Families want a small robot character that performs on the living-room floor. The product is a remote-controlled dancing humanoid toy for children of six and over. It must travel and turn, play songs, record speech, answer a hand waved in front of its chest, and light up. Its head, waist, arms and legs must take different dance poses and keep them.

It is used indoors on hard, dry floors. Children will twist its limbs, pull its hands and push it along, and none of this may break it. It obeys a separate handset that sends 38 kHz infrared, and it charges from an ordinary 5 V USB-C lead. It must not drive off while that lead is plugged in.

The maker is an injection moulder and toy assembler. Its moulds open along one line, with a side slide only where nothing else will do. Assembly is by hand, and there is no plastic welding equipment.

| Need | Target or limit |
|---|---|
| Yearly volume | 100,000 |
| Factory cost | at most US$14 |
| Standing height | at most 350 mm |
| Mass, with energy store | at most 500 g |
| Supply | 3.7 V nominal |
| Play on one charge | 1 h |
| Charging time | at most 5 h |
| Travel speed on the flat | at least 0.2 m/s |
| Standing upright without tipping | on a slope of 8° |
| Child's torque at shoulder, waist, hip, knee | 1 N m |
| Child's torque twisting an arm | 0.75 N m |
| Toy standard's torque at neck, elbow, wrist | 0.45 N m |
| Toy standard's pull on a hand | 70 N |

---

## What a dancing toy has to survive

Driving is the light duty. At 500 g the toy weighs 4.9 N. An 8° slope asks for 0.7 N, and a gentle start at 0.5 m/s² for 0.25 N.

The child is the heavy duty. 1 N m at a shoulder is over fifty times what the arm's own weight puts there: about 28 g at 65 mm, or 18 mN m. So the joints are sized by their end stops.

## Where to spend the motors

| Choice | Options | Verdict |
|---|---|---|
| Travel | Walking legs | Needs several controlled motors in each leg, and balance on one foot. Loses on cost |
| | One wheeled base under both feet | Cheap, but ties the feet together, so the legs can't pose |
| | **A drive in each boot** | Two motors travel and steer, and the legs stay free |
| Poses | A motor at every joint | Sixteen more motors, gear trains and drivers. Loses on cost |
| | Click joints | Hold only at fixed steps |
| | **Friction joints set by hand** | One rubber ring or two per joint, any angle |
| Motor in the boot | Across the foot | 36.5 mm long with its shaft, against 21.6 mm between the wheels |
| | **Upright in the shin** | Uses the empty shin; costs one right-angle gear stage |

The cost limit rules out walking legs and a motor at every joint. It also rules out ball bearings.

The levels add up to 309.5 mm: 99 to the knee, 53 to the hip, 17 to the waist, 87 to the neck seam and 53.5 to the crown.

## Rolling without falling over backwards

Each boot has two 24 mm tyred wheels at the rear and a free 14 mm roller 58.5 mm ahead of them. Different speeds left and right steer the toy.

A 130-size motor gives about 0.6 mN m at 10,000 rpm. Four stages (8:24, 10:28, 10:26, 10:26) reduce it 56.8 to 1.

- Speed: 176 rpm × π × 24 mm = 0.22 m/s.
- Thrust: 0.6 mN m × 56.8 × 0.55 efficiency = 19 mN m, or 1.6 N at each boot's tyres. Two boots give 3.1 N against the 0.95 N needed.

The axle runs in greased holes of the acetal gear case. The driver limits each motor to 0.5 A, so that a blocked one takes 1.1 W of the 1.5 W that it bears.

The centre of mass is an estimated 120 mm up. The axle stands 19.5 mm behind the knee, which gives about atan(19.5/120) = 9° before the toy tips back. In a crouch this margin shrinks. A skid under the heel, 0.6 mm off the floor, therefore lands after 2.5° of rocking.

## Joints that hold a pose and stop a child

There are two kinds of joint. A swivel is a flanged spigot trapped between two shell halves. A hinge is a tongue clamped between two cheeks. In both, an O-ring squeezed by 22% gives the friction, which is estimated below and still to be tested.

| Axis | Travel | Weight to hold, mN m | Friction, mN m | Child's torque, N m |
|---|---|---|---|---|
| Neck | ±45° | – | 125 | 0.45 |
| Waist | ±20° | – | 330 | 1 |
| Hip | ±32° | 60 | 260 | 1 |
| Knee | 0 to 32° | 70 | 360 | 1 |
| Shoulder swing | −45 to 170° | 18 | 125 | 1 |
| Shoulder lift | 0 to 85° | 18 | 85 | 1 |
| Arm twist | ±90° | under 10 | 180 | 0.75 |
| Elbow | 0 to 110° | under 10 | 42 | 0.45 |
| Wrist | ±90° | – | 75 | 0.45 |

The knee's 70 mN m is the whole toy on two legs in the deepest crouch: 4.9 N × 53 mm × sin 32° / 2. The hip's 60 mN m is a straight leg held out at 32°: about 1.2 N × 95 mm × sin 32°.

The shoulder swing has a hard-worked stop. 1 N m at a 7.2 mm radius is 139 N on a face of 2.55 × 2.3 mm, or 24 MPa, where ABS yields at about 40. The rib's bending has still to be worked out. At each hip an acetal leaf clicks in at the upright stance, so a child finds flat feet by feel.

A pulled hand loads the glued tang of its wrist pin: 70 N over 23 × 12 mm is 0.25 MPa.

## Shells that leave an open-and-shut mould

At 100,000 a year moulding suits nearly every piece. Each limb splits down its middle, so both halves draw straight and the pivots are trapped as the shells close. Most shells have 1.8 mm walls, with 0.7° of draft. Each boot half needs one slide, for its open underside and the sole's screw holes. The inner half of a hip block needs two, for the groove behind its spigot's flange. Shoulder hubs, elbow links, wrist pins and hands need one each, for a blind bore or pocket across the draw. Hip blocks, knee blocks and sleeves are shaped to serve both sides, which saves moulds.

| Pieces | Material | Process |
|---|---|---|
| Torso, pelvis, limb and boot shells, keys, chest panel | white ABS | injection moulded |
| Head, collar, flanks, soles, shoulder hubs, port bezel, wrist pins | dark ABS | injection moulded |
| Hip and knee blocks, wheels, cell tray | grey ABS | injection moulded |
| Gear cases, most gears, rollers, elbow links, hip leaves | acetal, for sliding | injection moulded |
| Crown gears | PA6, unlike their acetal pinions, for less wear | injection moulded |
| Visor, light guide, chest ring | PC, for light | injection moulded |
| Hands; tyres | TPU; TPE | injection moulded |
| Axles | steel C10C | cold headed, knurled, nickel plated |
| Three boards | FR4 | etched and reflowed |

Bought parts are motors, cell, speaker, microphone, infrared parts, switches, plugs, a USB-C socket, a cable grommet, steel pins, 20 O-rings and 54 tapping screws.

## Power, senses and wires through the joints

With everything on, the toy draws 1.2 A, so one 1200 mAh lithium cell lasts an hour while it is new. Charging at 300 mA takes 4 h plus the tail, about 4.5 h. The USB supply also holds the controller in reset, so the toy can't drive off on its lead.

Two infrared emitters and a receiver in the chest see a waving hand, and the receiver also hears the handset. Motor leads run through hollow waist and hip spigots and past the knee, with a loop in each hip block. Two leads go up the neck. The arms carry none. All six plugs on the main board differ, so none fits the wrong socket.

## Building it, and opening it again

1. Build the gear cases, then lay drive, roller, thigh and knee into the outer boot half. Add the motor's lead and close the leg.
2. Trap the legs and hip leaves in the pelvis.
3. Build each arm from the hand up, and close the head round its leads.
4. Load the torso front with lights, keys and main board, and the back with speaker, charger and cell.
5. Lay head, arms, flanks and legs in the front, plug in, and screw on the back.

Six screws open the back again. The cell is held by pull-tab tape, so it can be changed.

## Check against the brief

| Target | Verdict |
|---|---|
| Height 350 mm | Met: 309.5 mm |
| Mass 500 g | Estimated at 440 to 460 g, to be weighed |
| 3.7 V supply | Met: one lithium polymer cell, 3.7 V nominal |
| 1 h of play | To be tested: 1200 mAh at 1.2 A gives just 1 h, with no reserve for an aged cell. It needs a larger cell or a lower draw |
| Charge in 5 h | About 4.5 h, to be tested |
| 0.2 m/s | 0.22 m/s by calculation, to be tested on a low cell; below about 3.3 V it drops under 0.2, unless the reduction is cut |
| 8° slope | About 9° to the rear, to be tested once the centre of mass is worked out: 8° allows it 139 mm up |
| Torques of 1, 0.75 and 0.45 N m | Stops sized for them; to be tested at every joint |
| 70 N on a hand | To be tested, the glue first |
| Pushed along | With 25 N on a boot, the last two gear stages bear 41 and 44 MPa of acetal's 65; to be tested |
| Poses kept | Friction estimated at over four times the weight; to be tested |
| Songs, speech, hand, lights | Parts provided; the controller's program isn't shown, and must be tested |
| No driving on the lead | Met by the reset |
| 100,000 a year | Moulding suits it; mould cavities and assembly hours must be worked out |
| US$14 | Not costed, and due before release; hand-set joints, plain bearings and shared pieces serve it |

Some weak spots stay open, and the buyer has yet to be asked about them. Moves are timed, without encoders, so a dance drifts. Posed in mid-stride with one boot lifted, the toy doesn't stand by itself but leans onto that boot. It needs a prop there, unless the buyer takes the lean. In a deep crouch the toy rocks onto its heel skids if it starts hard. A hanging hand meets the hip, so an arm has to be lifted before some moves. Nothing on the toy shows that charging has ended.

design.py (build123d, millimetres) builds the pieces and their assembly, and ends with product, the parts list, where each made piece names the folder of its shop programs. Its other words: bodies: what moves as one, the first standing still; joins: how the copies of a body hold; joints: a tree, each at 0 in the pose drawn; stops: copies that meet at the end of a range; couples: gears, screws, belts and cables; rolls: how it runs on the floor; cables: drawn only; order: each copy with the way it comes from, and how far; show: about six seconds of the product at work; along: threaded on before the wire is fixed; bends: pressed aside as the other moves; yearly: how many are made in a year; spec: the ratings, loads, sizes and flows of such a product; drives: what moves each axis. Part 1 of 3:

FILE: design.py
"""A remote-controlled dancing humanoid toy: moulded shells, sixteen hand-set joints and a geared motor in each boot.

The handset and the charging lead in its box are goods of their own, and are left out.
"""
import math
from collections import namedtuple
from functools import cache

from build123d import *


# ---------------------------------------------------------------- skeleton
# The robot faces -y and its left is +x. Limb pieces are drawn for the left side, each about its own joint.
LEG_X, HIP_Z, THIGH = 33, 152, 53
KNEE_Z = HIP_Z - THIGH
WAIST_Z = 17  # over the hip axis
NECK_Z = 87  # over the waist
SHOULDER_X, SHOULDER_Z = 36, 68  # the hub's face, from the waist
LIFT_X = 14  # the lift pin, from the hub's face
SEAM_Z, SLEEVE_END = -21, -36.5  # from the lift pin
ELBOW_Y, ELBOW_Z = -2.5, -47  # from the lift pin
FOREARM = 37

POSE = {1: dict(hip=3, knee=3, swing=15, lift=7, twist=0, elbow=27, wrist=-6),
        -1: dict(hip=29, knee=29, swing=-1, lift=9, twist=6, elbow=14, wrist=0)}
# Travel from the upright stance
RANGE = dict(neck=(-45, 45), waist=(-20, 20), hip=(-32, 32), knee=(0, 32), swing=(-45, 170), lift=(0, 85), twist=(-90, 90), elbow=(0, 110), wrist=(-90, 90))

# ---------------------------------------------------------------- moulding and fastening
WALL, DRAFT = 1.8, 0.7
SLOPE, STEEP = math.tan(math.radians(DRAFT)), math.tan(math.radians(1.1))  # long bosses take more draft
SHUT_OFF = math.tan(math.radians(3))  # at a window's edge, where core and cavity shut on each other
GAP = 0.15  # at seams and inserts
VESTIGE = 0.6  # room for what is left of a gate
PLAY = 0.25  # on the diameter of a moulded pivot
Screw = namedtuple("Screw", "d pilot clear well boss tube play", defaults=(0.2,))  # play: of a boss in its socket
BIG, SMALL = Screw(2.3, 1.8, 2.6, 4.8, 4.6, 7.4), Screw(2, 1.6, 2.3, 4.2, 4, 6.6)
FAR = BIG._replace(clear=2.8, play=0.5)  # far from the pegs that locate a shell, socket and hole take up the scatter of 0.2 in that distance
FLOOR, SOCKET = 1.6, 0.8  # under a screw's head; how far a boss enters its mate

# A pivot is a flanged spigot. A dry O-ring, squeezed by 22% between the flange and the seat, holds the pose.
# The flange's lug meets a rib at each end of the travel: 1 N m on long limbs, 0.75 on the arm's twist and 0.45 elsewhere stay under 25 MPa.
Pivot = namedtuple("Pivot", "d cord flange lug rib", defaults=(0, 0, 0))
WRIST_PIVOT, NECK_PIVOT, SWING_PIVOT = Pivot(6, 1.5, 4.7, 6.5, 2.8), Pivot(8, 1.5, 5.7, 7.4, 3.6), Pivot(8, 1.5, 5.7, 8.5, 4)
HIP_PIVOT, WAIST_PIVOT = Pivot(10, 2, 7.2, 9.3, 3.2), Pivot(14, 1.5, 8.8, 11.4, 3.8)
KNEE_PIVOT, HINGE_PIVOT, TWIST_PIVOT = Pivot(10, 1.5), Pivot(SMALL.boss, 1.5), Pivot(10, 1.5, 7.3, 7.3, 8)
SQUEEZED, FLANGE = 0.78, 2.5  # share of the cord that is left; a flange's thickness
LEAD_IN, RAMP = 0.3, 15  # a seat's edges fall away by this share of the cord, at the parting on a ramp of so many degrees
SPOT_FACE = 0.3  # a spot face reaches so far over its seat, clear of the floor's draft
X, Y, Z = Vector(1, 0, 0), Vector(0, 1, 0), Vector(0, 0, 1)


# ---------------------------------------------------------------- plain features
# A place is (y, z) for features along X, (x, z) along Y and (x, y) along Z.
def level(axis, w):
    """The sketch plane across an axis, at w along it."""
    return Plane(axis * w, x_dir=Y if axis == X else X, z_dir=-Y if axis == Y else axis)


def spot(axis, place, w):
    return level(axis, w).from_local_coords(place[:2])


def outline(points, grow=0):
    """A closed wire through corners (u, v) or (u, v, radius), moved outward by grow."""
    corners = [Vector(p[:2]) for p in points]
    way = math.copysign(1, sum(a.cross(b).Z for a, b in zip(corners, corners[1:] + corners[:1])))
    turns = []
    for k, (p, corner) in enumerate(zip(points, corners)):
        come, go = (corner - corners[k - 1]).normalized(), (corners[(k + 1) % len(points)] - corner).normalized()
        corner += (come + go).cross(Z) * (way * grow / (1 + come.dot(go)))
        radius = max(p[2] + grow * math.copysign(1, way * come.cross(go).Z), 0.1) if len(p) > 2 else 0
        half = math.acos(come.dot(go)) / 2
        reach = radius * math.tan(half)
        turns.append((corner - come * reach, corner + (go - come).normalized() * (radius / math.cos(half) - radius), corner + go * reach))
    edges = []
    for turn, following in zip(turns, turns[1:] + turns[:1]):
        if turn[0] != turn[2]:
            edges.append(Edge.make_three_point_arc(*turn))
        if (following[0] - turn[2]).length > 1e-4:
            edges.append(Edge.make_line(turn[2], following[0]))
    return Wire(edges)


def oblong(u0, u1, v0, v1, radius=0):
    return [(u, v, radius) if radius else (u, v) for u, v in ((u0, v0), (u1, v0), (u1, v1), (u0, v1))]


def stadium(place, wide, high):
    return oblong(place[0] - wide / 2, place[0] + wide / 2, place[1] - high / 2, place[1] + high / 2, min(wide, high) / 2)


def symmetric(points):
    """An outline from its half at u > 0."""
    return points + [(-p[0], *p[1:]) for p in reversed(points) if p[0]]


def prism(axis, points, tip, root, grow=0, slope=SLOPE):
    """An outline at tip, which widens by its draft toward root."""
    return Solid.make_loft([level(axis, tip) * outline(points, grow), level(axis, root) * outline(points, grow + slope * abs(root - tip))], ruled=True)


def lathe(axis, place, profile):
    """A revolved feature from (radius, w) corners; the first and the last are joined to the axis."""
    out = level(axis, 0).x_dir.rotate(Axis((0, 0, 0), axis), 37)
    corners = [(0, profile[0][1]), *profile, (0, profile[-1][1])]
    return Solid.revolve(Face(Wire.make_polygon([spot(axis, place, w) + out * r for r, w in corners])), 360, Axis(spot(axis, place, 0), axis))


def pin(axis, place, d, tip, root, slope=SLOPE):
    """A round post or hole, d across at its tip, with draft toward its root."""
    return lathe(axis, place, [(d / 2, tip), (d / 2 + slope * abs(root - tip), root)])


def bore(axis, place, d, mouth, end):
    """A blind hole, d across at its mouth, with a lead-in."""
    way = math.copysign(1, end - mouth)
    return lathe(axis, place, [(d / 2 + 0.35, mouth - 0.1 * way), (d / 2, mouth + 0.25 * way), (d / 2 - 0.75 * SLOPE * abs(end - mouth), end)])


def slotted_bore(axis, place, d, long, mouth, end):
    """A blind slot along u, d wide at its mouth, with a lead-in."""
    way = math.copysign(1, end - mouth)
    steps = (0.35, mouth - 0.1 * way), (0, mouth + 0.25 * way), (-0.75 * SLOPE * abs(end - mouth), end)
    return Solid.make_loft([level(axis, w) * outline(stadium(place, long, d), grow) for grow, w in steps], ruled=True)


def rod(axis, place, d, start, end):
    return lathe(axis, place, [(d / 2, start), (d / 2, end)])


def slab(axis, side, z0, z1, past=0):
    """All on one side of the parting between two heights, with draft."""
    return prism(axis, oblong(-80, 80, z0, z1), -side * past, side * 50, slope=-SLOPE)


def tube(axis, place, screw, joint, root):
    """The boss that takes a screw's head. It meets the other half's boss at joint."""
    return pin(axis, place, screw.tube, joint - math.copysign(SOCKET, root - joint), root, STEEP)


def well(axis, place, screw, joint, root):
    """Socket, clearance hole and head recess of that boss."""
    way, socket = math.copysign(1, root - joint), (screw.boss + screw.play) / 2
    return lathe(axis, place, [(socket + 0.15, joint - way * (SOCKET + 0.2)), (socket, joint - way * 0.4), (socket, joint), (screw.clear / 2, joint),
                               (screw.clear / 2, joint + way * FLOOR), (screw.well / 2, joint + way * FLOOR), (screw.well / 2 + STEEP * abs(root - joint), root)])


def rooted(features, axis, side, core):
    """Bosses and ribs, cut off in the middle of the wall on which they stand."""
    outside = prism(axis, oblong(-90, 90, -120, 120), 0, side * 60, slope=0) - core
    return [solid for feature in features for solid in (feature - outside).solids()]


def on_wall(room, start, way):
    """Where a line from inside a room meets its wall."""
    return max((p for p, _ in room.find_intersection_points(Axis(start, way))), key=way.dot)


def cove(corner, a, b, radius=WALL / 2):
    """Rounds the inside corner that runs through these points, between two walls that leave it along a and b. Its edges sink into them."""
    middle, half = (a + b).normalized(), math.radians(a.get_angle(b)) / 2
    ends = [way * (radius / math.tan(half)) - middle * 0.06 for way in (a, b)]
    crown, back = middle * (radius / math.sin(half) - radius - 0.06), middle * -0.5
    section = lambda p: Wire([Edge.make_three_point_arc(p + ends[0], p + crown, p + ends[1]),
                              *Wire.make_polygon([p + ends[1], p + ends[1] + back, p + back, p + ends[0] + back, p + ends[0]], close=False).edges()])
    return Solid.make_loft([section(p) for p in corner])


def tub(axis, points, rim, floor, radius, grow=0):
    """An outline at rim, which narrows by its draft toward floor and is rounded there."""
    form = prism(axis, points, rim, floor, grow, -SLOPE)
    return form.fillet(radius, min(form.faces(), key=lambda face: abs(face.center().dot(axis) - floor)).edges())


def sector(radius, start, end):
    """Corners of a fan between two angles, to cut a flange's notch."""
    return [(0, 0), *((radius * math.cos(a), radius * math.sin(a)) for a in (math.radians(start + (end - start) * k / 4) for k in range(5)))]


def fan(axis, pivot, toward, travel, start, end):
    """The room that a stop rib sweeps."""
    half = math.degrees(math.atan(pivot.rib / 2 / pivot.lug))
    return prism(axis, sector(60, toward + travel[0] - half, toward + travel[1] + half), start, end, slope=0)


def flange(axis, pivot, seat, way, notches=()):
    """A spigot's flange beyond the seat's face. A notch (direction, travel) runs past a stop rib."""
    near = seat + way * SQUEEZED * pivot.cord
    far = near + way * FLANGE
    disc = lambda r: lathe(axis, (0, 0), [(pivot.d / 2 - 1, near - way * 0.06), (r, near + way * 0.06), (r, far - way * 0.15), (pivot.d / 2 - 1, far)])
    if not notches:
        return disc(pivot.flange)
    hub = rod(axis, (0, 0), 2 * pivot.flange, near - way * 2, far + way * 2)
    return disc(pivot.lug).cut(*(fan(axis, pivot, *notch, near - way, far + way) - hub for notch in notches))


def past_flange(pivot, seat, way):
    return seat + way * (SQUEEZED * pivot.cord + FLANGE)


def lead_in(axis, parting, pivot, seat, way):
    """A shell closes across the pivot. This chamfer of its bore and ramp at its parting squeeze the O-ring as it comes."""
    deep, r, reach = LEAD_IN * pivot.cord, (pivot.d + PLAY) / 2, pivot.d / 2 + pivot.cord + 0.1
    cone = lathe(axis, (0, 0), [(r - 0.1, seat - way * (deep + 0.1)), (r + deep + 0.1, seat + way * 0.1)])
    run, along = (deep + 0.15) / math.tan(math.radians(RAMP)), axis.cross(parting)
    ramp = Wire.make_polygon([axis * (seat + way * w) + parting * u - along * reach for u, w in ((0, -deep - 0.05), (run, 0.1), (-run, 0.1))])
    return cone.fuse(Solid.extrude(Face(ramp), along * 2 * reach))


def floor_seat(pivot, seat):
    """A seat in a drafted floor is spot-faced under the flange, so that the O-ring lies level and the lead-in runs out on it."""
    return lead_in(Z, Y, pivot, seat, 1) + rod(Z, (0, 0), 2 * pivot.flange, seat, seat + SPOT_FACE)


def stop_rib(axis, pivot, seat, way, side=1, over=0.2):
    """It runs along y from the flange to the wall. Its flanks are radial, and meet those of the notch with their whole face."""
    ends, across = (seat - way * 0.5, past_flange(pivot, seat, way) + way * over), (-pivot.rib / 2, pivot.rib / 2)
    section, toward = (oblong(*ends, *across), 0) if axis == X else (oblong(*across, *ends), 90)
    return prism(Y, section, side * (pivot.flange + 0.25), side * 30) & fan(axis, pivot, toward + 180 * (side < 0), (0, 0), seat - 9, seat + 9)


def other_hand(piece):
    with BuildPart() as part:
        add(mirror(piece, Plane.YZ, mode=Mode.PRIVATE))
    return part.part


# ---------------------------------------------------------------- outer forms
# Each shell is two halves, which meet in a fine seam down its middle
# Rows are sections along z. Oval rows: (z, from, to, height, fullness at each end, place of the crown).
# Faceted rows: (z, from, to, height, chamfer across and up at the first end, the same at the second, blend).
SHIN = [(1, -16, 34.5, 22.6, 9, 9, 4.5, 5.5, 4), (18, -18, 34, 22.4, 9, 9, 5, 6.5, 4), (38, -21.5, 31.5, 21.3, 10, 8.5, 8, 9.5, 2.5),
        (56, -24, 28.5, 20, 10, 8, 9.5, 10, 2), (74, -26, 25, 19, 10, 8, 10, 10, 2), (82, -25.5, 22.5, 18.2, 9.5, 8, 10, 9, 4),
        (88, -23, 19.5, 16.5, 8, 7, 8, 8, 5), (94, -17, 16, 13, 5, 5, 5, 5, 4)]
TOE = [(1, -55.5, 24, 23, 2.7, 2.6, -22), (15, -55, 24, 22.8, 2.7, 2.6, -22), (24, -52.8, 22, 21.8, 2.7, 2.6, -22), (31, -47.5, 18, 19.6, 2.8, 2.6, -20),
       (36, -38, 12, 16.2, 2.9, 2.6, -17), (39, -26, 4, 11, 2.8, 2.6, -12), (40, -16, -2, 5, 2.6, 2.6, -9)]
SKIRT = [(0, -57, 36, 24.4, 2.7, 7, -21), (26, -56.4, 35.5, 23.9, 2.7, 7, -21)]
THIGH_ROWS = [(-55, -16, 10, 11.2, 5, 4, 3, 3, 3), (-51, -18.3, 10.3, 12, 6, 5, 4, 4, 3), (-44, -20.5, 11, 12.5, 7, 6, 4, 4, 2), (-30, -21, 12.5, 12.5, 7, 6, 4, 4, 2),
              (-20, -21, 13.7, 12.5, 7, 6, 4, 4, 2), (-16.5, -19.5, 13.4, 12.3, 7, 6, 5, 5, 3), (-12, -15.5, 12.3, 11.5, 6, 6, 6, 6, 3)]
HIP_ROWS = [(-12, -15.5, 15.5, 4.5, 1.5, 1.5, 1.5, 1.5, 2), (-9, -17.5, 17.5, 9, 2, 2, 2, 2, 2), (-4, -18.5, 18.5, 11.6, 2, 2, 2, 2, 2), (2, -18.5, 18.5, 12, 2, 2, 2, 2, 2),
            (8, -18, 18, 11.8, 2, 2, 2, 2, 2), (11.5, -16, 16, 11, 2, 2, 2, 2, 2), (13.5, -13, 13, 9, 2, 2, 2, 2, 2)]
PELVIS = [(-19.5, -14, 14, 14, 4, 3, 4, 3, 3), (-16.5, -16.7, 16.7, 18.5, 6, 3, 6, 3, 3), (-12, -17.5, 17.5, 21, 6, 3, 6, 3, 2), (-4, -17.5, 17.5, 21.5, 3, 3, 3, 3, 1.5),
          (10.5, -17.5, 17.5, 21.5, 2, 2, 2, 2, 1.5), (12.5, -17.5, 17.5, 20.5, 2, 2, 2, 2, 1.5), (18, -17, 17, 15.5, 2, 2, 2, 2, 1.5)]
# Torso: (z, half width, front depth, half width of the chest's flat, depth of the flank's flat, back depth, blend, lean of the flank in degrees)
TORSO = [(0, 14, 14, 11, 11.5, 14, 2, 2), (7, 24.5, 22.5, 13, 16.5, 19, 2, 2), (14, 30, 27.5, 14.3, 20, 22, 2, 1.4), (19, 30.7, 28.5, 14.5, 20.8, 22.5, 2.5, 1.4),
         (42, 31, 29.2, 15, 21, 23, 3, 1.4), (49, 32.3, 29.3, 15.5, 20, 23, 5, 1.4), (56, 35, 29.3, 15.5, 18, 23, 7, 1.4), (65, 35.4, 28.7, 15, 17, 22.5, 7, 1.4),
         (73, 35.2, 26, 14, 14.5, 20.5, 7, 2), (78, 34, 20.5, 14, 10.5, 17, 7, 6), (81, 27, 15.5, 11, 7, 13.5, 6, 12), (82.5, 19, 13.6, 8, 5.3, 12.4, 5, 12),
         (85, 13, 12.2, 5.5, 5, 12, 4, 6), (89, 9.6, 9.6, 4, 4, 9.6, 4, 4)]
# Head: (z, half width, face y, back y, y of the widest line, fullness of the face)
HEAD = [(1, 7.3, -8.3, 7.3, -1, 2), (3.4, 9.8, -17.5, 9.8, -1.7, 2.3), (6, 12.6, -24.3, 12.8, -6, 2.7), (12, 16.2, -26.8, 14.5, -12, 2.5), (22, 19.4, -27.1, 18, -12.2, 2.5),
        (36, 21.3, -27, 25, -12.2, 2.6), (42, 21.3, -26.7, 24.6, -12.2, 2.6), (47.5, 18.9, -24.3, 18, -12.2, 2.5), (51.5, 12, -19.4, 6.5, -12.2, 2.2), (53.5, 3, -14.3, -7.5, -12.2, 2)]
# Palm: (z, half thickness, thumb side, little finger side, y of the thickest line, fullness)
PALM = [(0, 4.4, -7.5, 7.5, 0, 2.6), (-3, 4.2, -10, 9.5, 0, 3), (-8, 3.9, -12, 12, 0, 3.5), (-16, 3.8, -13.3, 13.3, 0, 4.5), (-20, 3.6, -13.3, 13.3, 0, 4.5)]
SHOULDER = [(-22, -9.7, 9.7, 10.3, 2.4, 2.4, 0), (-10, -9.7, 10, 10.7, 2.6, 2.6, 0), (0, -10.3, 10.3, 11.2, 2.8, 2.8, 0), (5, -9.6, 9.2, 10.9, 2.8, 2.8, 0),
            (9, -6.6, 5.8, 9.6, 2.8, 2.8, 0), (11, -2.5, 1.5, 6.5, 2.8, 2.8, 0)]
FOREARM_ROWS = [(-38, -6, 11, 8.2, 2.4, 2.4, 2.5), (-34, -7.2, 12.2, 9, 2.5, 2.5, 2.5), (-18, -8.5, 13, 9.4, 2.8, 2.8, 2.5), (-5, -8.6, 13.5, 9.6, 3, 3, 2.5),
                (0, -7.4, 13.5, 9.6, 3.4, 3, 2.5), (4, -6.2, 12, 9.2, 3.6, 3, 2.5), (7.5, -5, 9, 8.2, 3.6, 3, 2.5)]


def oval(u0, u1, height, n0, n1, crown):
    """Control points of half an oval section. Fullness 2 is an ellipse, 6 nearly square. It leans in from the parting, for draft."""
    points = []
    for k in range(17):
        turn, (end, n) = k * math.pi / 16, (u0, n0) if k < 8 else (u1, n1)
        out, up = round(abs(math.cos(turn)), 9) ** (2 / n), height * round(math.sin(turn), 9) ** (2 / n)
        points.append((crown + (end - crown - math.copysign(2 * SLOPE * up, end - crown)) * out, up))
    return points


def facets(u0, u1, height, across0, up0, across1, up1, blend, lean=2 * SLOPE):
    """Control points of half a section with two chamfers, blended at the corners."""
    lean0, lean1 = lean * (height - up0), lean * (height - up1)
    corners = [Vector(p) for p in ((u0, 0), (u0 + lean0, height - up0), (u0 + across0, height), (u1 - across1, height), (u1 - lean1, height - up1), (u1, 0))]
    points = [corners[0]]
    for a, b in zip(corners, corners[1:]):
        share = blend / math.hypot((b - a).length, 3 * blend)
        points += [a + (b - a) * share, b - (b - a) * share, b]
    return [(p.X, p.Y) for p in points]


def even(rows, step=2.5):
    """Rows at even steps, on curves that pass through the given ones and never overshoot them."""
    gaps = [math.hypot(b[0] - a[0], max(abs(v - u) for u, v in zip(a[1:4], b[1:4]))) for a, b in zip(rows, rows[1:])]
    rates = [[(v - u) / h for u, v in zip(a, b)] for a, b, h in zip(rows, rows[1:], gaps)]
    slopes = [rates[0], *([2 * p * q / (p + q) if p * q > 0 else 0 for p, q in zip(a, b)] for a, b in zip(rates, rates[1:])), rates[-1]]
    out, count = [], min(max(round(sum(gaps) / step), 14), 36)
    for i in range(count):
        s, k = i * sum(gaps) / (count - 1), 0
        while k < len(gaps) - 1 and s > gaps[k]:
            s, k = s - gaps[k], k + 1
        t, h = s / gaps[k], gaps[k]
        out.append([(1 + 2 * t) * (1 - t) ** 2 * a + t * (1 - t) ** 2 * h * p + t * t * (3 - 2 * t) * b + t * t * (t - 1) * h * q
                    for a, b, p, q in zip(rows[k], rows[k + 1], slopes[k], slopes[k + 1])])
    return out


def inset(net, depth, pull):
    """A net of control points, moved inward along its normals. Its edges stay in the parting, and its end rows stay level."""
    moved = []
    for i, row in enumerate(net):
        below, above, line = net[max(i - 1, 0)], net[min(i + 1, len(net) - 1)], []
        for j, p in enumerate(row):
            along = (row[min(j + 1, len(row) - 1)] - p) + (p - row[max(j - 1, 0)]) if 0 < j < len(row) - 1 else pull * (1 if j == 0 else -1)
            normal = along.cross(above[j] - below[j]).normalized()
            if normal.dot(p - (row[0] + row[-1]) / 2) < 0:
                normal = -normal
            if j in (0, len(row) - 1):
                normal = (normal - pull * normal.dot(pull)).normalized()
            line.append(p - normal * depth)
        level = sum(p.Z for p in line) / len(line)
        moved.append([Vector(p.X, p.Y, level) for p in line] if i in (0, len(net) - 1) else line)
    return moved


def curve(points):
    inner = len(points) - 3
    return Edge.make_bspline(points, [0] * 3 + [k / inner for k in range(inner + 1)] + [1] * 3, 3)


def half_form(rows, section, pull, depth=0):
    """A smooth half body on the side of pull (along x or y), depth under the skin. It reaches past the parting, to be trimmed there."""
    across, past = Vector(abs(pull.Y), abs(pull.X), 0), 1 + 0.3 * depth
    net = [[across * u + pull * w + Z * row[0] for u, w in section(*row[1:])] for row in even(rows)]
    net = [[row[0] - pull * past, *row, row[-1] - pull * past] for row in (inset(net, depth, pull) if depth else net)]
    return Solid.make_loft([Wire([curve(row), Edge.make_line(row[-1], row[0])]) for row in net])


def whole_form(rows, front, back, depth=0, step=2.5):
    """A smooth body whose front and back meet at its widest line. front and back give a row's control points as (x, y)."""
    nets = [[[Vector(x, y, row[0]) for x, y in section(*row[1:])] for row in even(rows, step)] for section in (front, back)]
    if depth:
        nets = [inset(net, depth, Y * way) for net, way in zip(nets, (-1, 1))]
        for k in (0, -1):
            nets[1][k] = [Vector(p.X, p.Y, nets[0][k][0].Z) for p in nets[1][k]]
    return Solid.make_loft([Wire([curve(a), curve([a[-1], *b[-2:0:-1], a[0]])]) for a, b in zip(*nets)])


def chest(w, front, flat, flank, back, blend, lean):
    return facets(-w, w, front, w - flat, front - flank, w - flat, front - flank, blend, math.radians(lean))


def spine(w, front, flat, flank, back, blend, lean):
    return facets(-w, w, back, 0.85 * (w - flat), back - 0.78 * flank, 0.85 * (w - flat), back - 0.78 * flank, blend, math.radians(lean))


def face(w, front, back, widest, n):
    return [(x, widest - y) for x, y in oval(-w, w, widest - front, n, n, 0)]


def nape(w, front, back, widest, n):
    return [(x, widest + y) for x, y in oval(-w, w, back - widest, 2.2, 2.2, 0)]


def heel(w, front, back, widest, n):
    return [(x, widest + y) for x, y in oval(-w, w, back - widest, n, n, 0)]


@cache
def torso_form(depth=0):
    return whole_form(TORSO, lambda *row: [(x, -y) for x, y in chest(*row)], spine, depth)


@cache
def head_form(depth=0):
    return whole_form(HEAD, face, nape, depth)


def limb(rows, section, axis, side, z0, z1, depth=0):
    """A half shell's outside, or the room in it, between two heights."""
    return half_form(rows, section, axis * side, depth) & slab(axis, side, z0, z1, past=3 * bool(depth))


# ---------------------------------------------------------------- foot drive
# Drawn about the floor under the knee. A 130 motor turns the axle through 8:24, 10:28, 10:26 and 10:26.
# The tyres slip before a tooth yields: pushed along with 25 N on a boot, the last two stages bear 41 and 44 MPa of acetal's 65.
MODULE, SHIFT, BACKLASH = 0.5, 0.3, 0.05
PINION, CROWN, LEAVES = 8, 24, 10
Wheel = namedtuple("Wheel", "teeth x wide end", defaults=(None,))  # its face starts at x; its leaves run on to end
OUTPUT, THIRD, SECOND = TRAIN = Wheel(26, 0.8, 6), Wheel(26, -2.4, 2.5, 7.2), Wheel(28, -4.8, 2, 0.6)
STAGES = [*(wheel.teeth / LEAVES for wheel in TRAIN), CROWN / PINION]
RATIO = math.prod(STAGES)
SHAFT, RUNNING, PIN_SEAT = 2, 2.15, 2.06
PRESS = 0.02  # gears and wheels are pressed on knurls that stand 0.18 over their seats, drawn plain
WHEEL_SEAT, JOURNAL, GEAR_SEAT, AXLE_COLLAR = 2.5, 3, 3.4, (4.8, 1.2)  # each knurl passes freely through the bores before its own
TYRE_D, WHEEL_D, WHEEL_WIDE, WHEEL_X = 24, 20, 6, 10.8
TYRE_STRETCH, WHEEL_RING = 0.3, (0.8, 1.6)  # on the radius; height and width of the ring that keeps the tyre on
AXLE, AXLE_LONG = (19.5, TYRE_D / 2), 33
ROLLER_D, ROLLER_WIDE = 14, 12
ROLLER = (-39, ROLLER_D / 2)
TRAIN_ANGLES = (150, 180, 113)  # from the axle to each next pin
GEAR_PINS = [AXLE]
for wheel, angle in zip(TRAIN, TRAIN_ANGLES):
    apart = MODULE * (wheel.teeth + LEAVES) / 2
    GEAR_PINS.append((GEAR_PINS[-1][0] + apart * math.cos(math.radians(angle)), GEAR_PINS[-1][1] + apart * math.sin(math.radians(angle))))
CROWN_TIP, CROWN_ROOT, CROWN_BACK, CROWN_END, CROWN_RADII = 1.75, 2.85, 4.2, -5.1, (5.8, 6.9)
MOTOR_D, MOTOR_FLATS, MOTOR_LONG, MOTOR_SHAFT = 20, 15, 25, 9.5
PINION_LONG, PINION_GAP = 4.5, 4.3  # the shaft ends this far from the crown gear's axis
MOTOR_Y, MOTOR_Z = GEAR_PINS[3][0], GEAR_PINS[3][1] + PINION_GAP + MOTOR_SHAFT
CASE_HALF, CASE_WALL = 10.2, 1.3
CASE_TOP = MOTOR_Z + MOTOR_LONG + 0.15
CASE_BAY, CASE_SHELF, CASE_CORNER = (MOTOR_Y - 10.5, MOTOR_Y + 10.5), (MOTOR_Z - 1.4, MOTOR_Z - 0.2), 0.8  # the motor's bay; the shelf that parts it from the gears
CASE_RIBS, CASE_RIB = (MOTOR_Z + 6.6, MOTOR_Z + 18.6), 1.2  # they hold the motor by its flats


def case_room(top):
    """The outline of the room round the gears, up to a height in the motor's bay."""
    front, rear = CASE_BAY
    return [(AXLE[0] - 5, 4.85, 5), (AXLE[0] + 7.5, 4.85, 7), (AXLE[0] + 7.5, 19, 5), (rear, 32, 6), (rear, top, CASE_CORNER), (front, top, CASE_CORNER), (front, 9, 7)]


CASE_ROOM = case_room(CASE_TOP)
CASE_SCREWS = [(MOTOR_Y + 14.4, 44), (MOTOR_Y - 14.4, 52), (MOTOR_Y - 14.4, 20)]
CASE_DOWELS, DOWEL = [(MOTOR_Y + 14.4, 38), (MOTOR_Y - 14.4, 26)], 2
CASE_PEGS, PEG, PEG_LONG = [(-7, 21), (MOTOR_Y, 58)], 3, 3
EAR = 1.8


def gear_outline(teeth, shift):
    """Involute teeth of 20 degrees, the first one on +x."""
    pitch, pressure = MODULE * teeth / 2, math.radians(20)
    base, tip, root = pitch * math.cos(pressure), pitch + MODULE * (1 + shift), pitch - MODULE * (1.25 - shift)
    involute = lambda a: math.tan(a) - a
    thick = MODULE * (math.pi / 2 + 2 * shift * math.tan(pressure)) - BACKLASH
    half = lambda r: thick / 2 / pitch + involute(pressure) - involute(math.acos(min(base / r, 1)))
    at = lambda k, r, way: Vector(r, 0).rotate(Axis.Z, math.degrees(2 * math.pi * k / teeth + way * half(r)))
    low, edges = max(base, root), []
    for k in range(teeth):
        for way in (-1, 1):
            edges.append(Edge.make_three_point_arc(at(k, low, way), at(k, (low + tip) / 2, way), at(k, tip, way)))
            if root < base:
                edges.append(Edge.make_line(at(k, root, way), at(k, base, way)))
        edges += [Edge.make_line(at(k, tip, -1), at(k, tip, 1)), Edge.make_line(at(k, root, 1), at(k + 1, root, -1))]
    return Face(Wire(edges))


def bore_mouth(long):
    """The length of a running bore's flare under the wheel. What is left of the bore needs no draft."""
    return max(0.3, long - 7.8)


def running_bore(wheel, leaves):
    """From the wheel's face to the end of the leaves."""
    way, r = math.copysign(1, leaves - wheel), RUNNING / 2
    return lathe(Z, (0, 0), [(r + 0.3, wheel - way * 0.1), (r, wheel + way * bore_mouth(abs(leaves - wheel))), (r, leaves - way * 0.2), (r + 0.3, leaves + way * 0.1)])


def make_pinion():
    with BuildPart() as part:
        extrude(gear_outline(PINION, SHIFT), PINION_LONG, dir=Z)
        add(rod(Z, (0, 0), SHAFT - PRESS, -1, PINION_LONG + 1), mode=Mode.SUBTRACT)
    return part.part


def crown_tooth(radius):
    """The section of a face gear's tooth at one radius."""
    rolling, pressure = radius * PINION / CROWN, math.radians(20)
    slant = math.acos(MODULE * PINION / 2 * math.cos(pressure) / rolling)
    thick = MODULE * (math.pi / 2 + 2 * SHIFT * math.tan(pressure)) + BACKLASH
    taken = 2 * rolling * (thick / (MODULE * PINION) + math.tan(pressure) - pressure - math.tan(slant) + slant)
    half = lambda z: (2 * math.pi * radius / CROWN - taken) / 2 + (z - rolling) * math.tan(slant)
    root = min(half(CROWN_ROOT), 0.7)
    return Wire.make_polygon([(radius, way * w, z) for way, w, z in ((1, half(CROWN_TIP), CROWN_TIP), (1, root, CROWN_ROOT + 0.1), (-1, root, CROWN_ROOT + 0.1), (-1, half(CROWN_TIP), CROWN_TIP))])


def make_crown_gear():
    with BuildPart() as part:
        add(rod(Z, (0, 0), 2 * CROWN_RADII[1] + 0.2, CROWN_ROOT, CROWN_BACK))
        with PolarLocations(0, CROWN):
            add(Solid.make_loft([crown_tooth(r) for r in CROWN_RADII], ruled=True))
        extrude(Pos(0, 0, CROWN_END) * gear_outline(LEAVES, SHIFT), CROWN_ROOT - CROWN_END, dir=Z)
        add(running_bore(CROWN_BACK, CROWN_END), mode=Mode.SUBTRACT)
    return part.part


def compound_gear(wheel):
    long = wheel.end - wheel.x
    with BuildPart() as part:
        extrude(gear_outline(wheel.teeth, -SHIFT), wheel.wide, dir=Z)
        extrude(gear_outline(LEAVES, SHIFT), long, dir=Z)
        add(running_bore(0, long), mode=Mode.SUBTRACT)
    return part.part


def make_spur_gear():
    return compound_gear(SECOND)


def make_third_gear():
    return compound_gear(THIRD)


def make_output_gear():
    """Hub and rim on a web. It is pressed on up to the axle's collar."""
    r, middle = (GEAR_SEAT - PRESS) / 2, OUTPUT.wide / 2
    with BuildPart() as part:
        extrude(gear_outline(OUTPUT.teeth, -SHIFT), OUTPUT.wide, dir=Z)
        for way in (1, -1):
            add(pin(Z, (0, 0), 8.8, middle + way * 0.9, middle + way * 4) - pin(Z, (0, 0), 6.2, middle + way * 5, middle), mode=Mode.SUBTRACT)
        add(lathe(Z, (0, 0), [(r, -1), (r, OUTPUT.wide - 0.3), (r + 0.4, OUTPUT.wide + 0.1)]), mode=Mode.SUBTRACT)
    return part.part


def axle_profile():
    """(radius, z) corners: wheel seats, journals, and the output gear's seat and collar."""
    end, gear, (collar, thick) = AXLE_LONG / 2, OUTPUT.x + OUTPUT.wide, AXLE_COLLAR
    tip = [(JOURNAL / 2, WHEEL_X + 0.04), (WHEEL_SEAT / 2, WHEEL_X + 0.29), (WHEEL_SEAT / 2, end - 0.3), (WHEEL_SEAT / 2 - 0.3, end)]
    middle = [(JOURNAL / 2, OUTPUT.x), (GEAR_SEAT / 2, OUTPUT.x + 0.4), (GEAR_SEAT / 2, gear), (collar / 2, gear), (collar / 2, gear + thick), (JOURNAL / 2, gear + thick)]
    return [*((r, -z) for r, z in reversed(tip)), *middle, *tip]


def make_axle():
    """Knurled under the wheels and the output gear."""
    with BuildPart() as part:
        add(lathe(Z, (0, 0), axle_profile()))
    return part.part


def rim(radius):
    """The wheel's rim with its ring, as (radius, z) corners."""
    high, wide = WHEEL_RING
    half = [(radius - 0.05, 0), (radius, WHEEL_WIDE / 2 - wide / 2), (radius + high, WHEEL_WIDE / 2 - wide / 4)]
    return half + [(r, WHEEL_WIDE - z) for r, z in reversed(half)]


def make_wheel():
    r = (WHEEL_SEAT - PRESS) / 2
    with BuildPart() as part:
        add(lathe(Z, (0, 0), rim(WHEEL_D / 2)))
        add(pin(Z, (0, 0), WHEEL_D - 3, 1.4, WHEEL_WIDE + 1, STEEP), mode=Mode.SUBTRACT)
        add(pin(Z, (0, 0), 5.4, WHEEL_WIDE, 1, STEEP))
        add(lathe(Z, (0, 0), [(r + 0.4, -0.1), (r, 0.3), (r, WHEEL_WIDE + 1)]), mode=Mode.SUBTRACT)
    return part.part


def make_tyre():
    """Stretched on the wheel."""
    with BuildPart() as part:
        Cylinder(TYRE_D / 2, WHEEL_WIDE, align=(Align.CENTER, Align.CENTER, Align.MIN))
        fillet(part.edges().filter_by(GeomType.CIRCLE), 0.8)
        add(lathe(Z, (0, 0), rim(WHEEL_D / 2 - TYRE_STRETCH)), mode=Mode.SUBTRACT)
    return part.part


def make_roller():
    half = ROLLER_WIDE / 2
    with BuildPart() as part:
        add(lathe(Z, (0, 0), [(ROLLER_D / 2 - 0.7, -half), (ROLLER_D / 2 - 0.06, 0.6 - half), (ROLLER_D / 2, 0), (ROLLER_D / 2 - 0.06, half - 0.6), (ROLLER_D / 2 - 0.7, half)]))
        for way in (1, -1):
            add(pin(Z, (0, 0), ROLLER_D - 3.6, way * 0.8, way * (half + 1)) - pin(Z, (0, 0), 4.8, way * (half + 2), 0), mode=Mode.SUBTRACT)
        add(lathe(Z, (0, 0), [(RUNNING / 2 + 0.07, -half - 1), (RUNNING / 2, 0), (RUNNING / 2 + 0.07, half + 1)]), mode=Mode.SUBTRACT)
    return part.part


def case_openings():
    """The seat of the motor's end cap."""
    return [rod(Z, (0, MOTOR_Y), 10 + GAP, CASE_TOP - 0.5, CASE_TOP + 2)]


def case_half(side):
    inner = side * (CASE_HALF - CASE_WALL)
    faces = [(THIRD.x, THIRD.end), (SECOND.x, SECOND.end), (CROWN_END - 0.07, CROWN_BACK - 0.07)]  # the mesh pushes the crown gear back
    with BuildPart() as part:
        add(tub(X, CASE_ROOM, 0, side * CASE_HALF, 1.5 * CASE_WALL, CASE_WALL))
        for y, z in CASE_SCREWS + CASE_DOWELS:
            toward, thick = math.copysign(1, MOTOR_Y - y), 7 if side > 0 and (y, z) in CASE_SCREWS else EAR
            add(prism(X, [(y - toward * 2.4, z - 2.2, 2.1), (y + toward * 3.4, z - 2.2), (y + toward * 3.4, z + 2.2), (y - toward * 2.4, z + 2.2, 2.1)], side * thick, 0))
        rooms = case_room(CASE_SHELF[0]), oblong(*CASE_BAY, CASE_SHELF[1], CASE_TOP, CASE_CORNER)
        add([tub(X, room, -side, inner, CASE_WALL / 2) for room in rooms], mode=Mode.SUBTRACT)
        crest, foot, half = side * (MOTOR_FLATS + GAP) / 2, inner + side * 0.03, CASE_RIB / 2
        for z in CASE_RIBS:
            flank = lambda way: [(crest, z + way * half), (foot, z + way * (half + 0.03), 0.5), (foot, z + way * 1.5), (foot + side * 0.4, z + way * 1.5)]
            add(prism(Y, flank(1) + flank(-1)[::-1], CASE_BAY[0] - 0.3, CASE_BAY[1] + 0.3, slope=0))
        add([rod(Z, (0, MOTOR_Y), 6 + GAP, MOTOR_Z - 2, MOTOR_Z + 1), *case_openings()], mode=Mode.SUBTRACT)
        for place, span in zip(GEAR_PINS[1:], faces):
            end = span[side > 0] + side * 0.12
            add(pin(X, place, 4, end, inner + side * 0.5))
            add(lathe(X, place, [(PIN_SEAT / 2 + 0.07, end - side), (PIN_SEAT / 2, inner + side * 0.35)]), mode=Mode.SUBTRACT)
        if side < 0:
            # Beside the second gear's teeth only the far half of the third gear's boss runs on
            y, z = GEAR_PINS[1]
            add(prism(X, oblong(y - 3, y + 0.1, z - 3, z + 3), SECOND.x - 0.6, 0), mode=Mode.SUBTRACT)
            add([lathe(X, place, [(DOWEL / 2 + 0.33, 0.1), (DOWEL / 2 + 0.03, -0.2), (DOWEL / 2 + 0.03, -3)]) for place in CASE_DOWELS], mode=Mode.SUBTRACT)
        else:
            add([lathe(X, place, [(DOWEL / 2, 0.5), (DOWEL / 2, 0.3 - EAR), (DOWEL / 2 - 0.3, -EAR)]) for place in CASE_DOWELS])
        add(pin(X, AXLE, 6, side * (WHEEL_X - 0.25), inner + side * 0.5))
        add([pin(X, place, PEG, side * (CASE_HALF + PEG_LONG), inner + side * 0.5) for place in CASE_PEGS])
        add(rod(X, AXLE, JOURNAL + 0.2, 0, side * 20), mode=Mode.SUBTRACT)
        add([bore(X, place, BIG.pilot, 0, 7.5) if side > 0 else rod(X, place, BIG.clear, 1, -3) for place in CASE_SCREWS], mode=Mode.SUBTRACT)
    return part.part


def make_gear_case():
    return case_half(-1)


def make_gear_cover():
    return case_half(1)


def make_motor():
    with BuildPart() as part:
        with BuildSketch():
            Circle(MOTOR_D / 2)
            Rectangle(MOTOR_FLATS, MOTOR_D + 1, mode=Mode.INTERSECT)
        extrude(amount=MOTOR_LONG)
        add([rod(Z, (0, 0), 6, -1.6, 0), rod(Z, (0, 0), 10, MOTOR_LONG, MOTOR_LONG + 2)])
        with Locations(*[(0, y, MOTOR_LONG + 2) for y in (-3, 3)]):
            Box(2, 0.5, 2, align=(Align.CENTER, Align.CENTER, Align.MIN))
        add(rod(Z, (0, 0), SHAFT + 0.06, -2, MOTOR_LONG), mode=Mode.SUBTRACT)
    return part.part


def make_motor_shaft():
    with BuildPart() as part:
        add(rod(Z, (0, 0), SHAFT, -MOTOR_SHAFT, MOTOR_LONG - 0.1))
    return part.part


# ---------------------------------------------------------------- shin and boot
SOLE_Z, RIM_Z, SHIN_TOP = 2, 3.5, 92.7
ANKLE = (10, 31)
ANKLE_DISC = [(16.8, 16), (16.5, 22.3), (14, 25.5), (10.2, 25.5), (8.8, 24), (4, 24.2)]
ANKLE_ROOM = [(12.5, 15), (12.3, 22.3)]
# The skirt's upper edge, as (y, z, half width of the boot there)
SKIRT_EDGE = [(-62, 10.4, 6), (-53.6, 10.2, 12), (-50, 10, 16), (-44, 9.8, 20), (-30, 9.8, 23), (-20.5, 18, 23), (3, 17.5, 23), (20, 17.5, 22.5), (25, 12, 22), (28, 12, 21.5), (31, 16, 20), (40, 16, 17)]
TOE_TAB = [(0, 6), (14, 6), (7.6, 13.6), (0, 13.8)]
SHIN_PANEL = symmetric([(0, 81.5, 30), (13.4, 79.5, 8), (14.4, 28)])
BOOT_SCREWS = [(18.5, 55), (-21.5, 32), (-50.5, 7.8)]  # at calf, instep and toe, from the inner side
HEEL_SKID, SKID_CLEAR = stadium((0, 32.4), 16, 2.4), 0.6  # it lands when the robot rocks back by 2.5 degrees
SOLE_SCREWS, SOLE_BOSS_Z = [(17.3, -2.5), (17.3, -29)], (5.6, 13.8)
KNEE_PEGS, KNEE_PEG, KNEE_TIGHT = [(-6, -15), (5, -15)], 3.8, 0.08  # from the knee axis; pressed through the block's web
CHEEK = [(11.7, 9.6), (11.7, 11), (11.5, 12.6), (10.5, 15), (9.5, 16)]
BLOCK_HALF, BLOCK_WEB = 9.3, 1
KNEE_WINDOW = (-14.2, 10.9)  # front and rear edge, beside the block's cheeks
KNEE_GUARD = [(12.5, KNEE_Z - 8), (15.3, KNEE_Z - 8), (15.3, KNEE_Z + 3.2, 0.8), (12.5, KNEE_Z + 3.2, 0.8)]


@cache
def boot_form(side, depth=0):
    if side < 0:
        return other_hand(boot_form(1, depth))
    low = 2 if depth else RIM_Z
    return limb(SHIN, facets, X, side, low, SHIN_TOP - depth, depth) + limb(TOE, oval, X, side, low, 50, depth)


def skirt(side):
    """A band round the boot whose upper edge falls away outward."""
    edge = lambda x, foot: level(X, side * x) * Wire.make_polygon([(SKIRT_EDGE[0][0], foot), *((y, z + 0.3 * (w - x)) for y, z, w in SKIRT_EDGE), (SKIRT_EDGE[-1][0], foot)])
    tab = lambda y, rise: level(Y, y) * outline([(side * x, z + rise * (z > TOE_TAB[0][1])) for x, z in TOE_TAB])
    under = Solid.make_loft([edge(0, RIM_Z), edge(26, RIM_Z + 26 * SLOPE)], ruled=True) + Solid.make_loft([tab(-58, 0), tab(-50, 2.8)], ruled=True)
    return half_form(SKIRT, oval, X * side) & under


def boot_openings(side):
    """Room for the knee block and the knee's cheek."""
    return [prism(X, oblong(*KNEE_WINDOW, SHIN_TOP - 4, KNEE_Z + 6), side * (BLOCK_HALF + GAP), -side, slope=SHUT_OFF),
            lathe(X, (0, KNEE_Z), [(12.4, side * 7), (11.85, side * 12.7), (10.9, side * 15.2), (10.6, side * 19)])]


def wheel_well(side):
    return lathe(X, AXLE, [(TYRE_D / 2 + 1.1, -side), (TYRE_D / 2 + 0.8, side * (WHEEL_X + WHEEL_WIDE - 0.4)), (TYRE_D / 2 - 0.2, side * (WHEEL_X + WHEEL_WIDE + 0.7))])

@cache
def boot_half(side):
    pegs = [(y, KNEE_Z + z) for y, z in KNEE_PEGS]
    with BuildPart() as part:
        add(boot_form(side))
        add(half_form(SHIN, facets, X * side, -0.35) & prism(Y, SHIN_PANEL, -30, -10, -0.6, 0.1) & slab(X, side, 20, 90))
        add([skirt(side), lathe(X, ANKLE, [(r, side * x) for r, x in ANKLE_DISC]), prism(X, KNEE_GUARD, side * 11, 0)])
        add(lathe(X, ANKLE, [(8.8, side * 24), (10.2, side * 25.5), (10.2, side * 27)]), mode=Mode.SUBTRACT)
        add([boot_form(side, WALL), lathe(X, ANKLE, [(r, side * x) for r, x in ANKLE_ROOM])], mode=Mode.SUBTRACT)
        add([*boot_openings(side), wheel_well(side)], mode=Mode.SUBTRACT)
        inside = [pin(X, place, 5.6, side * (CASE_HALF + 0.05), side * 30) for place in CASE_PEGS]
        # The roller's post, under a web that leads its load up into the toe cap
        inside += [pin(X, ROLLER, 5, side * (ROLLER_WIDE / 2 + 0.3), side * 30), prism(X, oblong(ROLLER[0] - 0.7, ROLLER[0] + 0.7, ROLLER[1], 40), side * (ROLLER_WIDE / 2 + 0.7), side * 30)]
        inside += [prism(X, oblong(y - 2.1, y + 2.1, *SOLE_BOSS_Z), side * (x - 2.2), side * 30) for x, y in SOLE_SCREWS]
        inside += [tube(X, place, BIG, -SOCKET, -30) if side < 0 else pin(X, place, BIG.boss, -SOCKET, 30) for place in BOOT_SCREWS]
        # Posts grip the knee block's web, each on a rib that takes the couple of the knee's stop
        post, rib = KNEE_PEG + (2.4 if side < 0 else 1.2), lambda y, z: oblong(y - 0.65, y + 0.65, z - 10, z - 1.8)
        inside += [pin(X, place, post, side * BLOCK_WEB, side * 30) + prism(X, rib(*place), side * (BLOCK_WEB + 0.5), side * 30) for place in pegs]
        add(rooted(inside, X, side, boot_form(side, WALL / 2)))
        holes = [bore(X, place, PEG + 0.2, side * (CASE_HALF + 0.05), side * 18) for place in CASE_PEGS]
        holes += [bore(X, ROLLER, RUNNING + 0.05, side * (ROLLER_WIDE / 2 + 0.3), side * 12.4)]
        holes += [bore(Z, (side * x, y), BIG.pilot, SOLE_BOSS_Z[0] - 0.1, SOLE_BOSS_Z[1] - 1) for x, y in SOLE_SCREWS]
        holes += [well(X, place, FAR, -SOCKET, -30) if side < 0 else bore(X, place, BIG.pilot, -SOCKET, 8) for place in BOOT_SCREWS]
        if side > 0:
            r, tight = KNEE_PEG / 2, (KNEE_PEG + KNEE_TIGHT) / 2
            add([lathe(X, place, [(r - 0.3, -4), (r - 0.03, -3.7), (r, -BLOCK_WEB - 0.4), (tight, -BLOCK_WEB), (tight, 2)]) for place in pegs])
        else:
            # The front peg locates the halves; the rear one stands in a slot, which bears it up and down only
            holes += [bore(X, pegs[0], KNEE_PEG + BIG.play, -BLOCK_WEB, -14), slotted_bore(X, pegs[1], KNEE_PEG + BIG.play, KNEE_PEG + 0.7, -BLOCK_WEB, -14)]
        add(holes, mode=Mode.SUBTRACT)
    return part.part


def make_left_boot_outer():
    return boot_half(1)


def make_left_boot_inner():
    return boot_half(-1)


def make_right_boot_outer():
    return other_hand(boot_half(1))


def make_right_boot_inner():
    return other_hand(boot_half(-1))


def make_sole():
    _, toe, back, half, *fullness = SKIRT[0]
    rim = [(x, y) for y, x in oval(toe + 0.7, back - 0.7, half - 0.7, *fullness)]
    places = [(side * x, y) for x, y in SOLE_SCREWS for side in (1, -1)]
    with BuildPart() as part:
        extrude(Pos(0, 0, SOLE_Z) * Face(Wire([curve([Vector(side * x, y) for x, y in rim]) for side in (1, -1)])), RIM_Z - SOLE_Z, dir=Z)
        add([lathe(Z, place, [(3.3, RIM_Z - 0.5), (3.2, SOLE_BOSS_Z[0] - 0.05)]) for place in places])
        add(prism(Z, HEEL_SKID, SKID_CLEAR, SOLE_Z + 0.2, -0.2, 0.4))
        add([prism(Z, oblong(side * 18.2, side * 19.4, -27, 22), RIM_Z + 1.6, RIM_Z - 0.5) for side in (1, -1)])
        add([pin(Z, place, 4.7, SOLE_Z + 2.1, SOLE_Z - 1) for place in places] + [rod(Z, place, BIG.clear, 0, 8) for place in places], mode=Mode.SUBTRACT)
        with BuildSketch():
            with Locations(*[(side * (WHEEL_X + WHEEL_WIDE / 2), AXLE[0]) for side in (1, -1)]):
                RectangleRounded(WHEEL_WIDE + 1.2, 18.4, 0.8)
            with Locations((0, ROLLER[0])):
                RectangleRounded(ROLLER_WIDE + 1.4, 13.4, 0.8)
        extrude(amount=RIM_Z + 1, mode=Mode.SUBTRACT)
    return part.part


# ---------------------------------------------------------------- knee and thigh
KNEE_BLOCK = [(-13.5, -19), (-13.5, -7.5), (-17, -6), (-17, 6), (-11, 11), (-3, 9.5), (6, 9, 5), (10.8, 3, 5), (10.8, -19)]
KNEE_ROOM = [(-10.8, -21), (-10.8, -5), (-11.6, 0), (-10.6, 5), (-7.5, 9), (-7.5, 13), (5, 13), (5, 7.5, 4), (9, 2.5, 4), (9, -21)]  # the wires pass here
TRUNNION = 4.8
THIGH_TOP, THIGH_LIPS = -13.5, (2.4, 11.6)  # the front and rear lower edges, over the knee axis; they lean by 3 degrees for the mould's shut-off
THIGH_SCREW = (0, -27.2)
KNEE_LUG, KNEE_LUG_RADII = 3.4, (6.9, 9.8)  # a lug of each thigh half runs in a curved slot of the block
THIGH_RIB = (4.4, -43, -23, -22.2)  # width, lower end, upper end, front
THIGH_PANEL, THIGH_PANEL_FRONT = [(-5.1, -46.4, 4), (5.1, -46.4, 4), (5.1, -19.6), (-5.1, -19.6)], -21.35
HIP_NECK = [(0, -10.5), (9.5, -10.3, 7), (9.5, 10.3, 7), (0, 10.5)]
NECK_PEGS, NECK_END = [(-6.4, -20.5), (6.4, -20.5)], THIGH_SCREW[1]  # the hip block's neck ends in a fork on the screw's bosses
NECK_PEG, NECK_TIGHT = 3.4, 0.06  # four pegs of the thigh are pressed into sockets of the neck
NECK_SOCKET, NECK_GRIP = 4.4, 7.5  # a socket is straight between these distances from the neck's seam


def knee_half(side):
    with BuildPart() as part:
        add(prism(X, KNEE_BLOCK, 0, side * BLOCK_HALF, slope=-SLOPE))
        add(lathe(X, (0, 0), [(15.5, -side), (15.3, side * 6.2), (12.7, side * (BLOCK_HALF + 0.2))]) + prism(X, oblong(-13.3, 14, -22, -7.2), -side * 2, side * 12, slope=-SLOPE), mode=Mode.INTERSECT)
        add(prism(X, KNEE_ROOM, side * BLOCK_WEB, side * 11), mode=Mode.SUBTRACT)
        add(lathe(X, (0, 0), [(KNEE_PIVOT.d / 2, side * 0.5), (KNEE_PIVOT.d / 2 - 0.04, side * (TRUNNION - 0.3)), (KNEE_PIVOT.d / 2 - 0.3, side * TRUNNION)]))
        add(pin(X, (0, 0), BIG.tube + 0.4, 0, side * 6), mode=Mode.SUBTRACT)
        add([lathe(X, place, [(KNEE_PEG / 2, 0), (KNEE_PEG / 2, side * (BLOCK_WEB - 0.2)), (KNEE_PEG / 2 + 0.3, side * (BLOCK_WEB + 0.1))]) for place in KNEE_PEGS], mode=Mode.SUBTRACT)
        track = rod(X, (0, 0), 2 * KNEE_LUG_RADII[1] + 0.8, 0, side * 2) - rod(X, (0, 0), 2 * KNEE_LUG_RADII[0] - 0.4, -3, 3)
        add(track & prism(X, sector(20, 270, 270 + RANGE["knee"][1]), -3, 3, KNEE_LUG / 2 + 0.03, 0), mode=Mode.SUBTRACT)
    return part.part


def make_knee_block():
    with BuildPart() as part:
        add(knee_half(1))
        mirror(about=Plane.YZ)
    return part.part


def over_lips(side, grow=0):
    """All above the thigh's lower edges."""
    front, rear = (z - THIGH for z in THIGH_LIPS)
    return prism(X, [(-30, front - 0.6), (-4, front + 0.3), (4, rear), (30, rear), (30, 0), (-30, 0)], -4 * side, side * 30, grow + 4 * SHUT_OFF, -SHUT_OFF)


@cache
def thigh_form(side, depth=0):
    return limb(THIGH_ROWS, facets, X, side, -2 * THIGH, THIGH_TOP - depth, depth) & over_lips(side, 0.5 * bool(depth))


def thigh_openings(side):
    return [prism(Z, [(side * p[0], *p[1:]) for p in HIP_NECK], THIGH_TOP - 3, THIGH_TOP + 2, GAP, 0)]


def knee_lug(side):
    """It clears the O-ring, and is tied to the bearing's boss and to the cheek behind it."""
    inner, outer = KNEE_LUG_RADII
    steps = [(inner, 0.05), (outer, 0.05), (outer + 0.12, 9.7), (outer + 0.8, 9.75), (outer + 0.8, 13), (outer - 0.6, 14.6), (inner - 1.1, 14.6), (inner - 1.1, 2.5), (inner - 0.03, 2.45)]
    return prism(Y, [(side * x, -r) for r, x in steps], -5, 5, slope=0) & prism(X, oblong(-KNEE_LUG / 2, KNEE_LUG / 2, -15, 0), 0, side * 16)


@cache
def thigh_half(side):
    knee, (wide, low, high, front) = (0, -THIGH), THIGH_RIB
    seat, radius = side * (BLOCK_WEB + SQUEEZED * KNEE_PIVOT.cord), (KNEE_PIVOT.d + PLAY) / 2
    with BuildPart() as part:
        add(thigh_form(side))
        add(prism(Y, THIGH_PANEL, THIGH_PANEL_FRONT - 0.1, THIGH_PANEL_FRONT + 2.1, slope=0.8) & prism(X, oblong(THIGH_PANEL_FRONT, 0, -THIGH, 0), 0, side * 20, slope=-STEEP))
        add(prism(Y, stadium((0, (low + high) / 2), wide, high - low), front, front + 2.4, -0.3, 0.3) & slab(X, side, low - 5, high + 5))
        add(thigh_form(side, WALL), mode=Mode.SUBTRACT)
        add(lathe(X, knee, [(12.4, side * 13.5), (12.3, side * 12), (11.7, side * 11.8)]) & slab(X, side, -THIGH + 6, 0), mode=Mode.SUBTRACT)
        add(lathe(X, knee, [(r, side * x) for r, x in CHEEK]))
        add([lathe(X, knee, [(10, side * 9), (9.8, side * 12.4), (8.9, side * 14.2)]), *thigh_openings(side)], mode=Mode.SUBTRACT)
        add(pin(X, knee, 13.4, seat, side * 15, STEEP) - lathe(X, knee, [(radius + 0.15, seat - side * 0.1), (radius, seat + side * 0.3), (radius - 0.05, side * TRUNNION), (radius - 0.17, side * 10), (radius - 0.27, side * 16) if side > 0 else (1, side * 10.2)]))
        r, root = (NECK_PEG + NECK_TIGHT) / 2, HIP_NECK[1][0] + GAP
        peg = [(r - 0.4, NECK_SOCKET), (r, NECK_SOCKET + 0.4), (r, NECK_GRIP), (r + STEEP * (root - NECK_GRIP), root), (2.6, root), (2.63, 11.4)]
        add([lathe(X, place, [(r, side * x) for r, x in peg]) for place in NECK_PEGS])
        add(Pos(0, *knee) * Rot(RANGE["knee"][1], 0, 0) * knee_lug(side))
        with BuildSketch(level(X, side * 15.4)):
            with Locations(knee):
                SlotOverall(14, 1.5, rotation=36)
        extrude(amount=2, dir=X * side, mode=Mode.SUBTRACT)
        for place, root in ((knee, 15), (THIGH_SCREW, 11.5)):
            add(pin(X, place, BIG.boss, -SOCKET, root) if side > 0 else tube(X, place, BIG, -SOCKET, -root))
            add(bore(X, place, BIG.pilot, -SOCKET, root - 1.2) if side > 0 else well(X, place, BIG, -SOCKET, -20), mode=Mode.SUBTRACT)
    return part.part


def make_left_thigh_outer():
    return thigh_half(1)


def make_left_thigh_inner():
    return thigh_half(-1)


def make_right_thigh_outer():
    return other_hand(thigh_half(1))


def make_right_thigh_inner():
    return other_hand(thigh_half(-1))


# ---------------------------------------------------------------- hip block and pelvis
HIP_ENDS, HIP_BARREL = (-11.5, 13), [(12.4, 0), (12.2, 12.2), (11.4, 13)]
HIP_PLATE = symmetric([(0, 9.9), (9.6, 9.7, 2), (9.6, -9.6, 9), (0, -9.7)])
HIP_PAD = symmetric([(0, 7.7), (6.4, 7.5, 1.5), (6.4, -6.4, 6), (0, -6.5)])
HIP_RIBS = (50, 90, 130)  # they tie the spigot to the barrel against a leg that is pulled sideways with 1.5 N m
HIP_BEARING = (7, 8.8)  # the spigot runs on into a second bearing, a rib of the pelvis
# A sprung leaf under each hip clicks into a notch of the flange at the upright stance, in which both soles lie flat
DETENT_X, DETENT_Z, DETENT_SIZE, DETENT_SPAN = 12.2, -12, (6, 30, 1.4), 27  # its middle, its underside
NOSE, PRELOAD, HUMP = 1.3, 0.25, 10.1  # the nose presses with 2 N in the notch, with 6 N on the humps beside it, and is free elsewhere
HIP_SCREWS, HIP_BORE = [(-12, 2), (12, 2)], 6.3  # a motor's plug passes through the bore
PELVIS_HALF, PELVIS_BOTTOM, HIP_SEAT = 17.5, -19, 15.4
PELVIS_PANEL, PELVIS_PANEL_FRONT = [(-13.4, -13, 9), (13.4, -13, 9), (14.8, 10.2, 1), (-14.8, 10.2, 1)], -21.8
PELVIS_SCREWS, PELVIS_JOINT = [(0, -11), (0, 8.5)], -8
TORSO_BOTTOM, WAIST_SEAT = 1.3, 4.4  # over the waist; the floor between them bears the pull on an arm


@cache
def hip_form(side, depth=0):
    neck = prism(Z, [(side * p[0], *p[1:]) for p in HIP_NECK], NECK_END - 2, -7, -depth, 0) if not depth else prism(Z, symmetric(HIP_NECK), NECK_END - 2, -7, -depth, 0)
    past = 3 * bool(depth)
    barrel = lathe(X, (0, 0), [(r - depth, side * (x - depth * (1.4 if side > 0 else 1) if x else -past)) for r, x in HIP_BARREL])
    return limb(HIP_ROWS, facets, X, side, HIP_ENDS[0] + depth, HIP_ENDS[1] - depth, depth).fuse(barrel, neck & slab(X, side, NECK_END - depth, 0, past))


def detent_notch():
    """Two humps on the flange's rim."""
    near = HIP_SEAT - LEG_X - SQUEEZED * HIP_PIVOT.cord
    apex = DETENT_Z + DETENT_SIZE[2] + NOSE - PRELOAD
    mouth = HUMP + apex
    return prism(X, symmetric([(0, apex), (mouth, -HUMP), (mouth + 0.5, -HUMP), (mouth + 2.3, 1 - HIP_PIVOT.lug)]), near - FLANGE + 0.2, near - 0.2, slope=0)
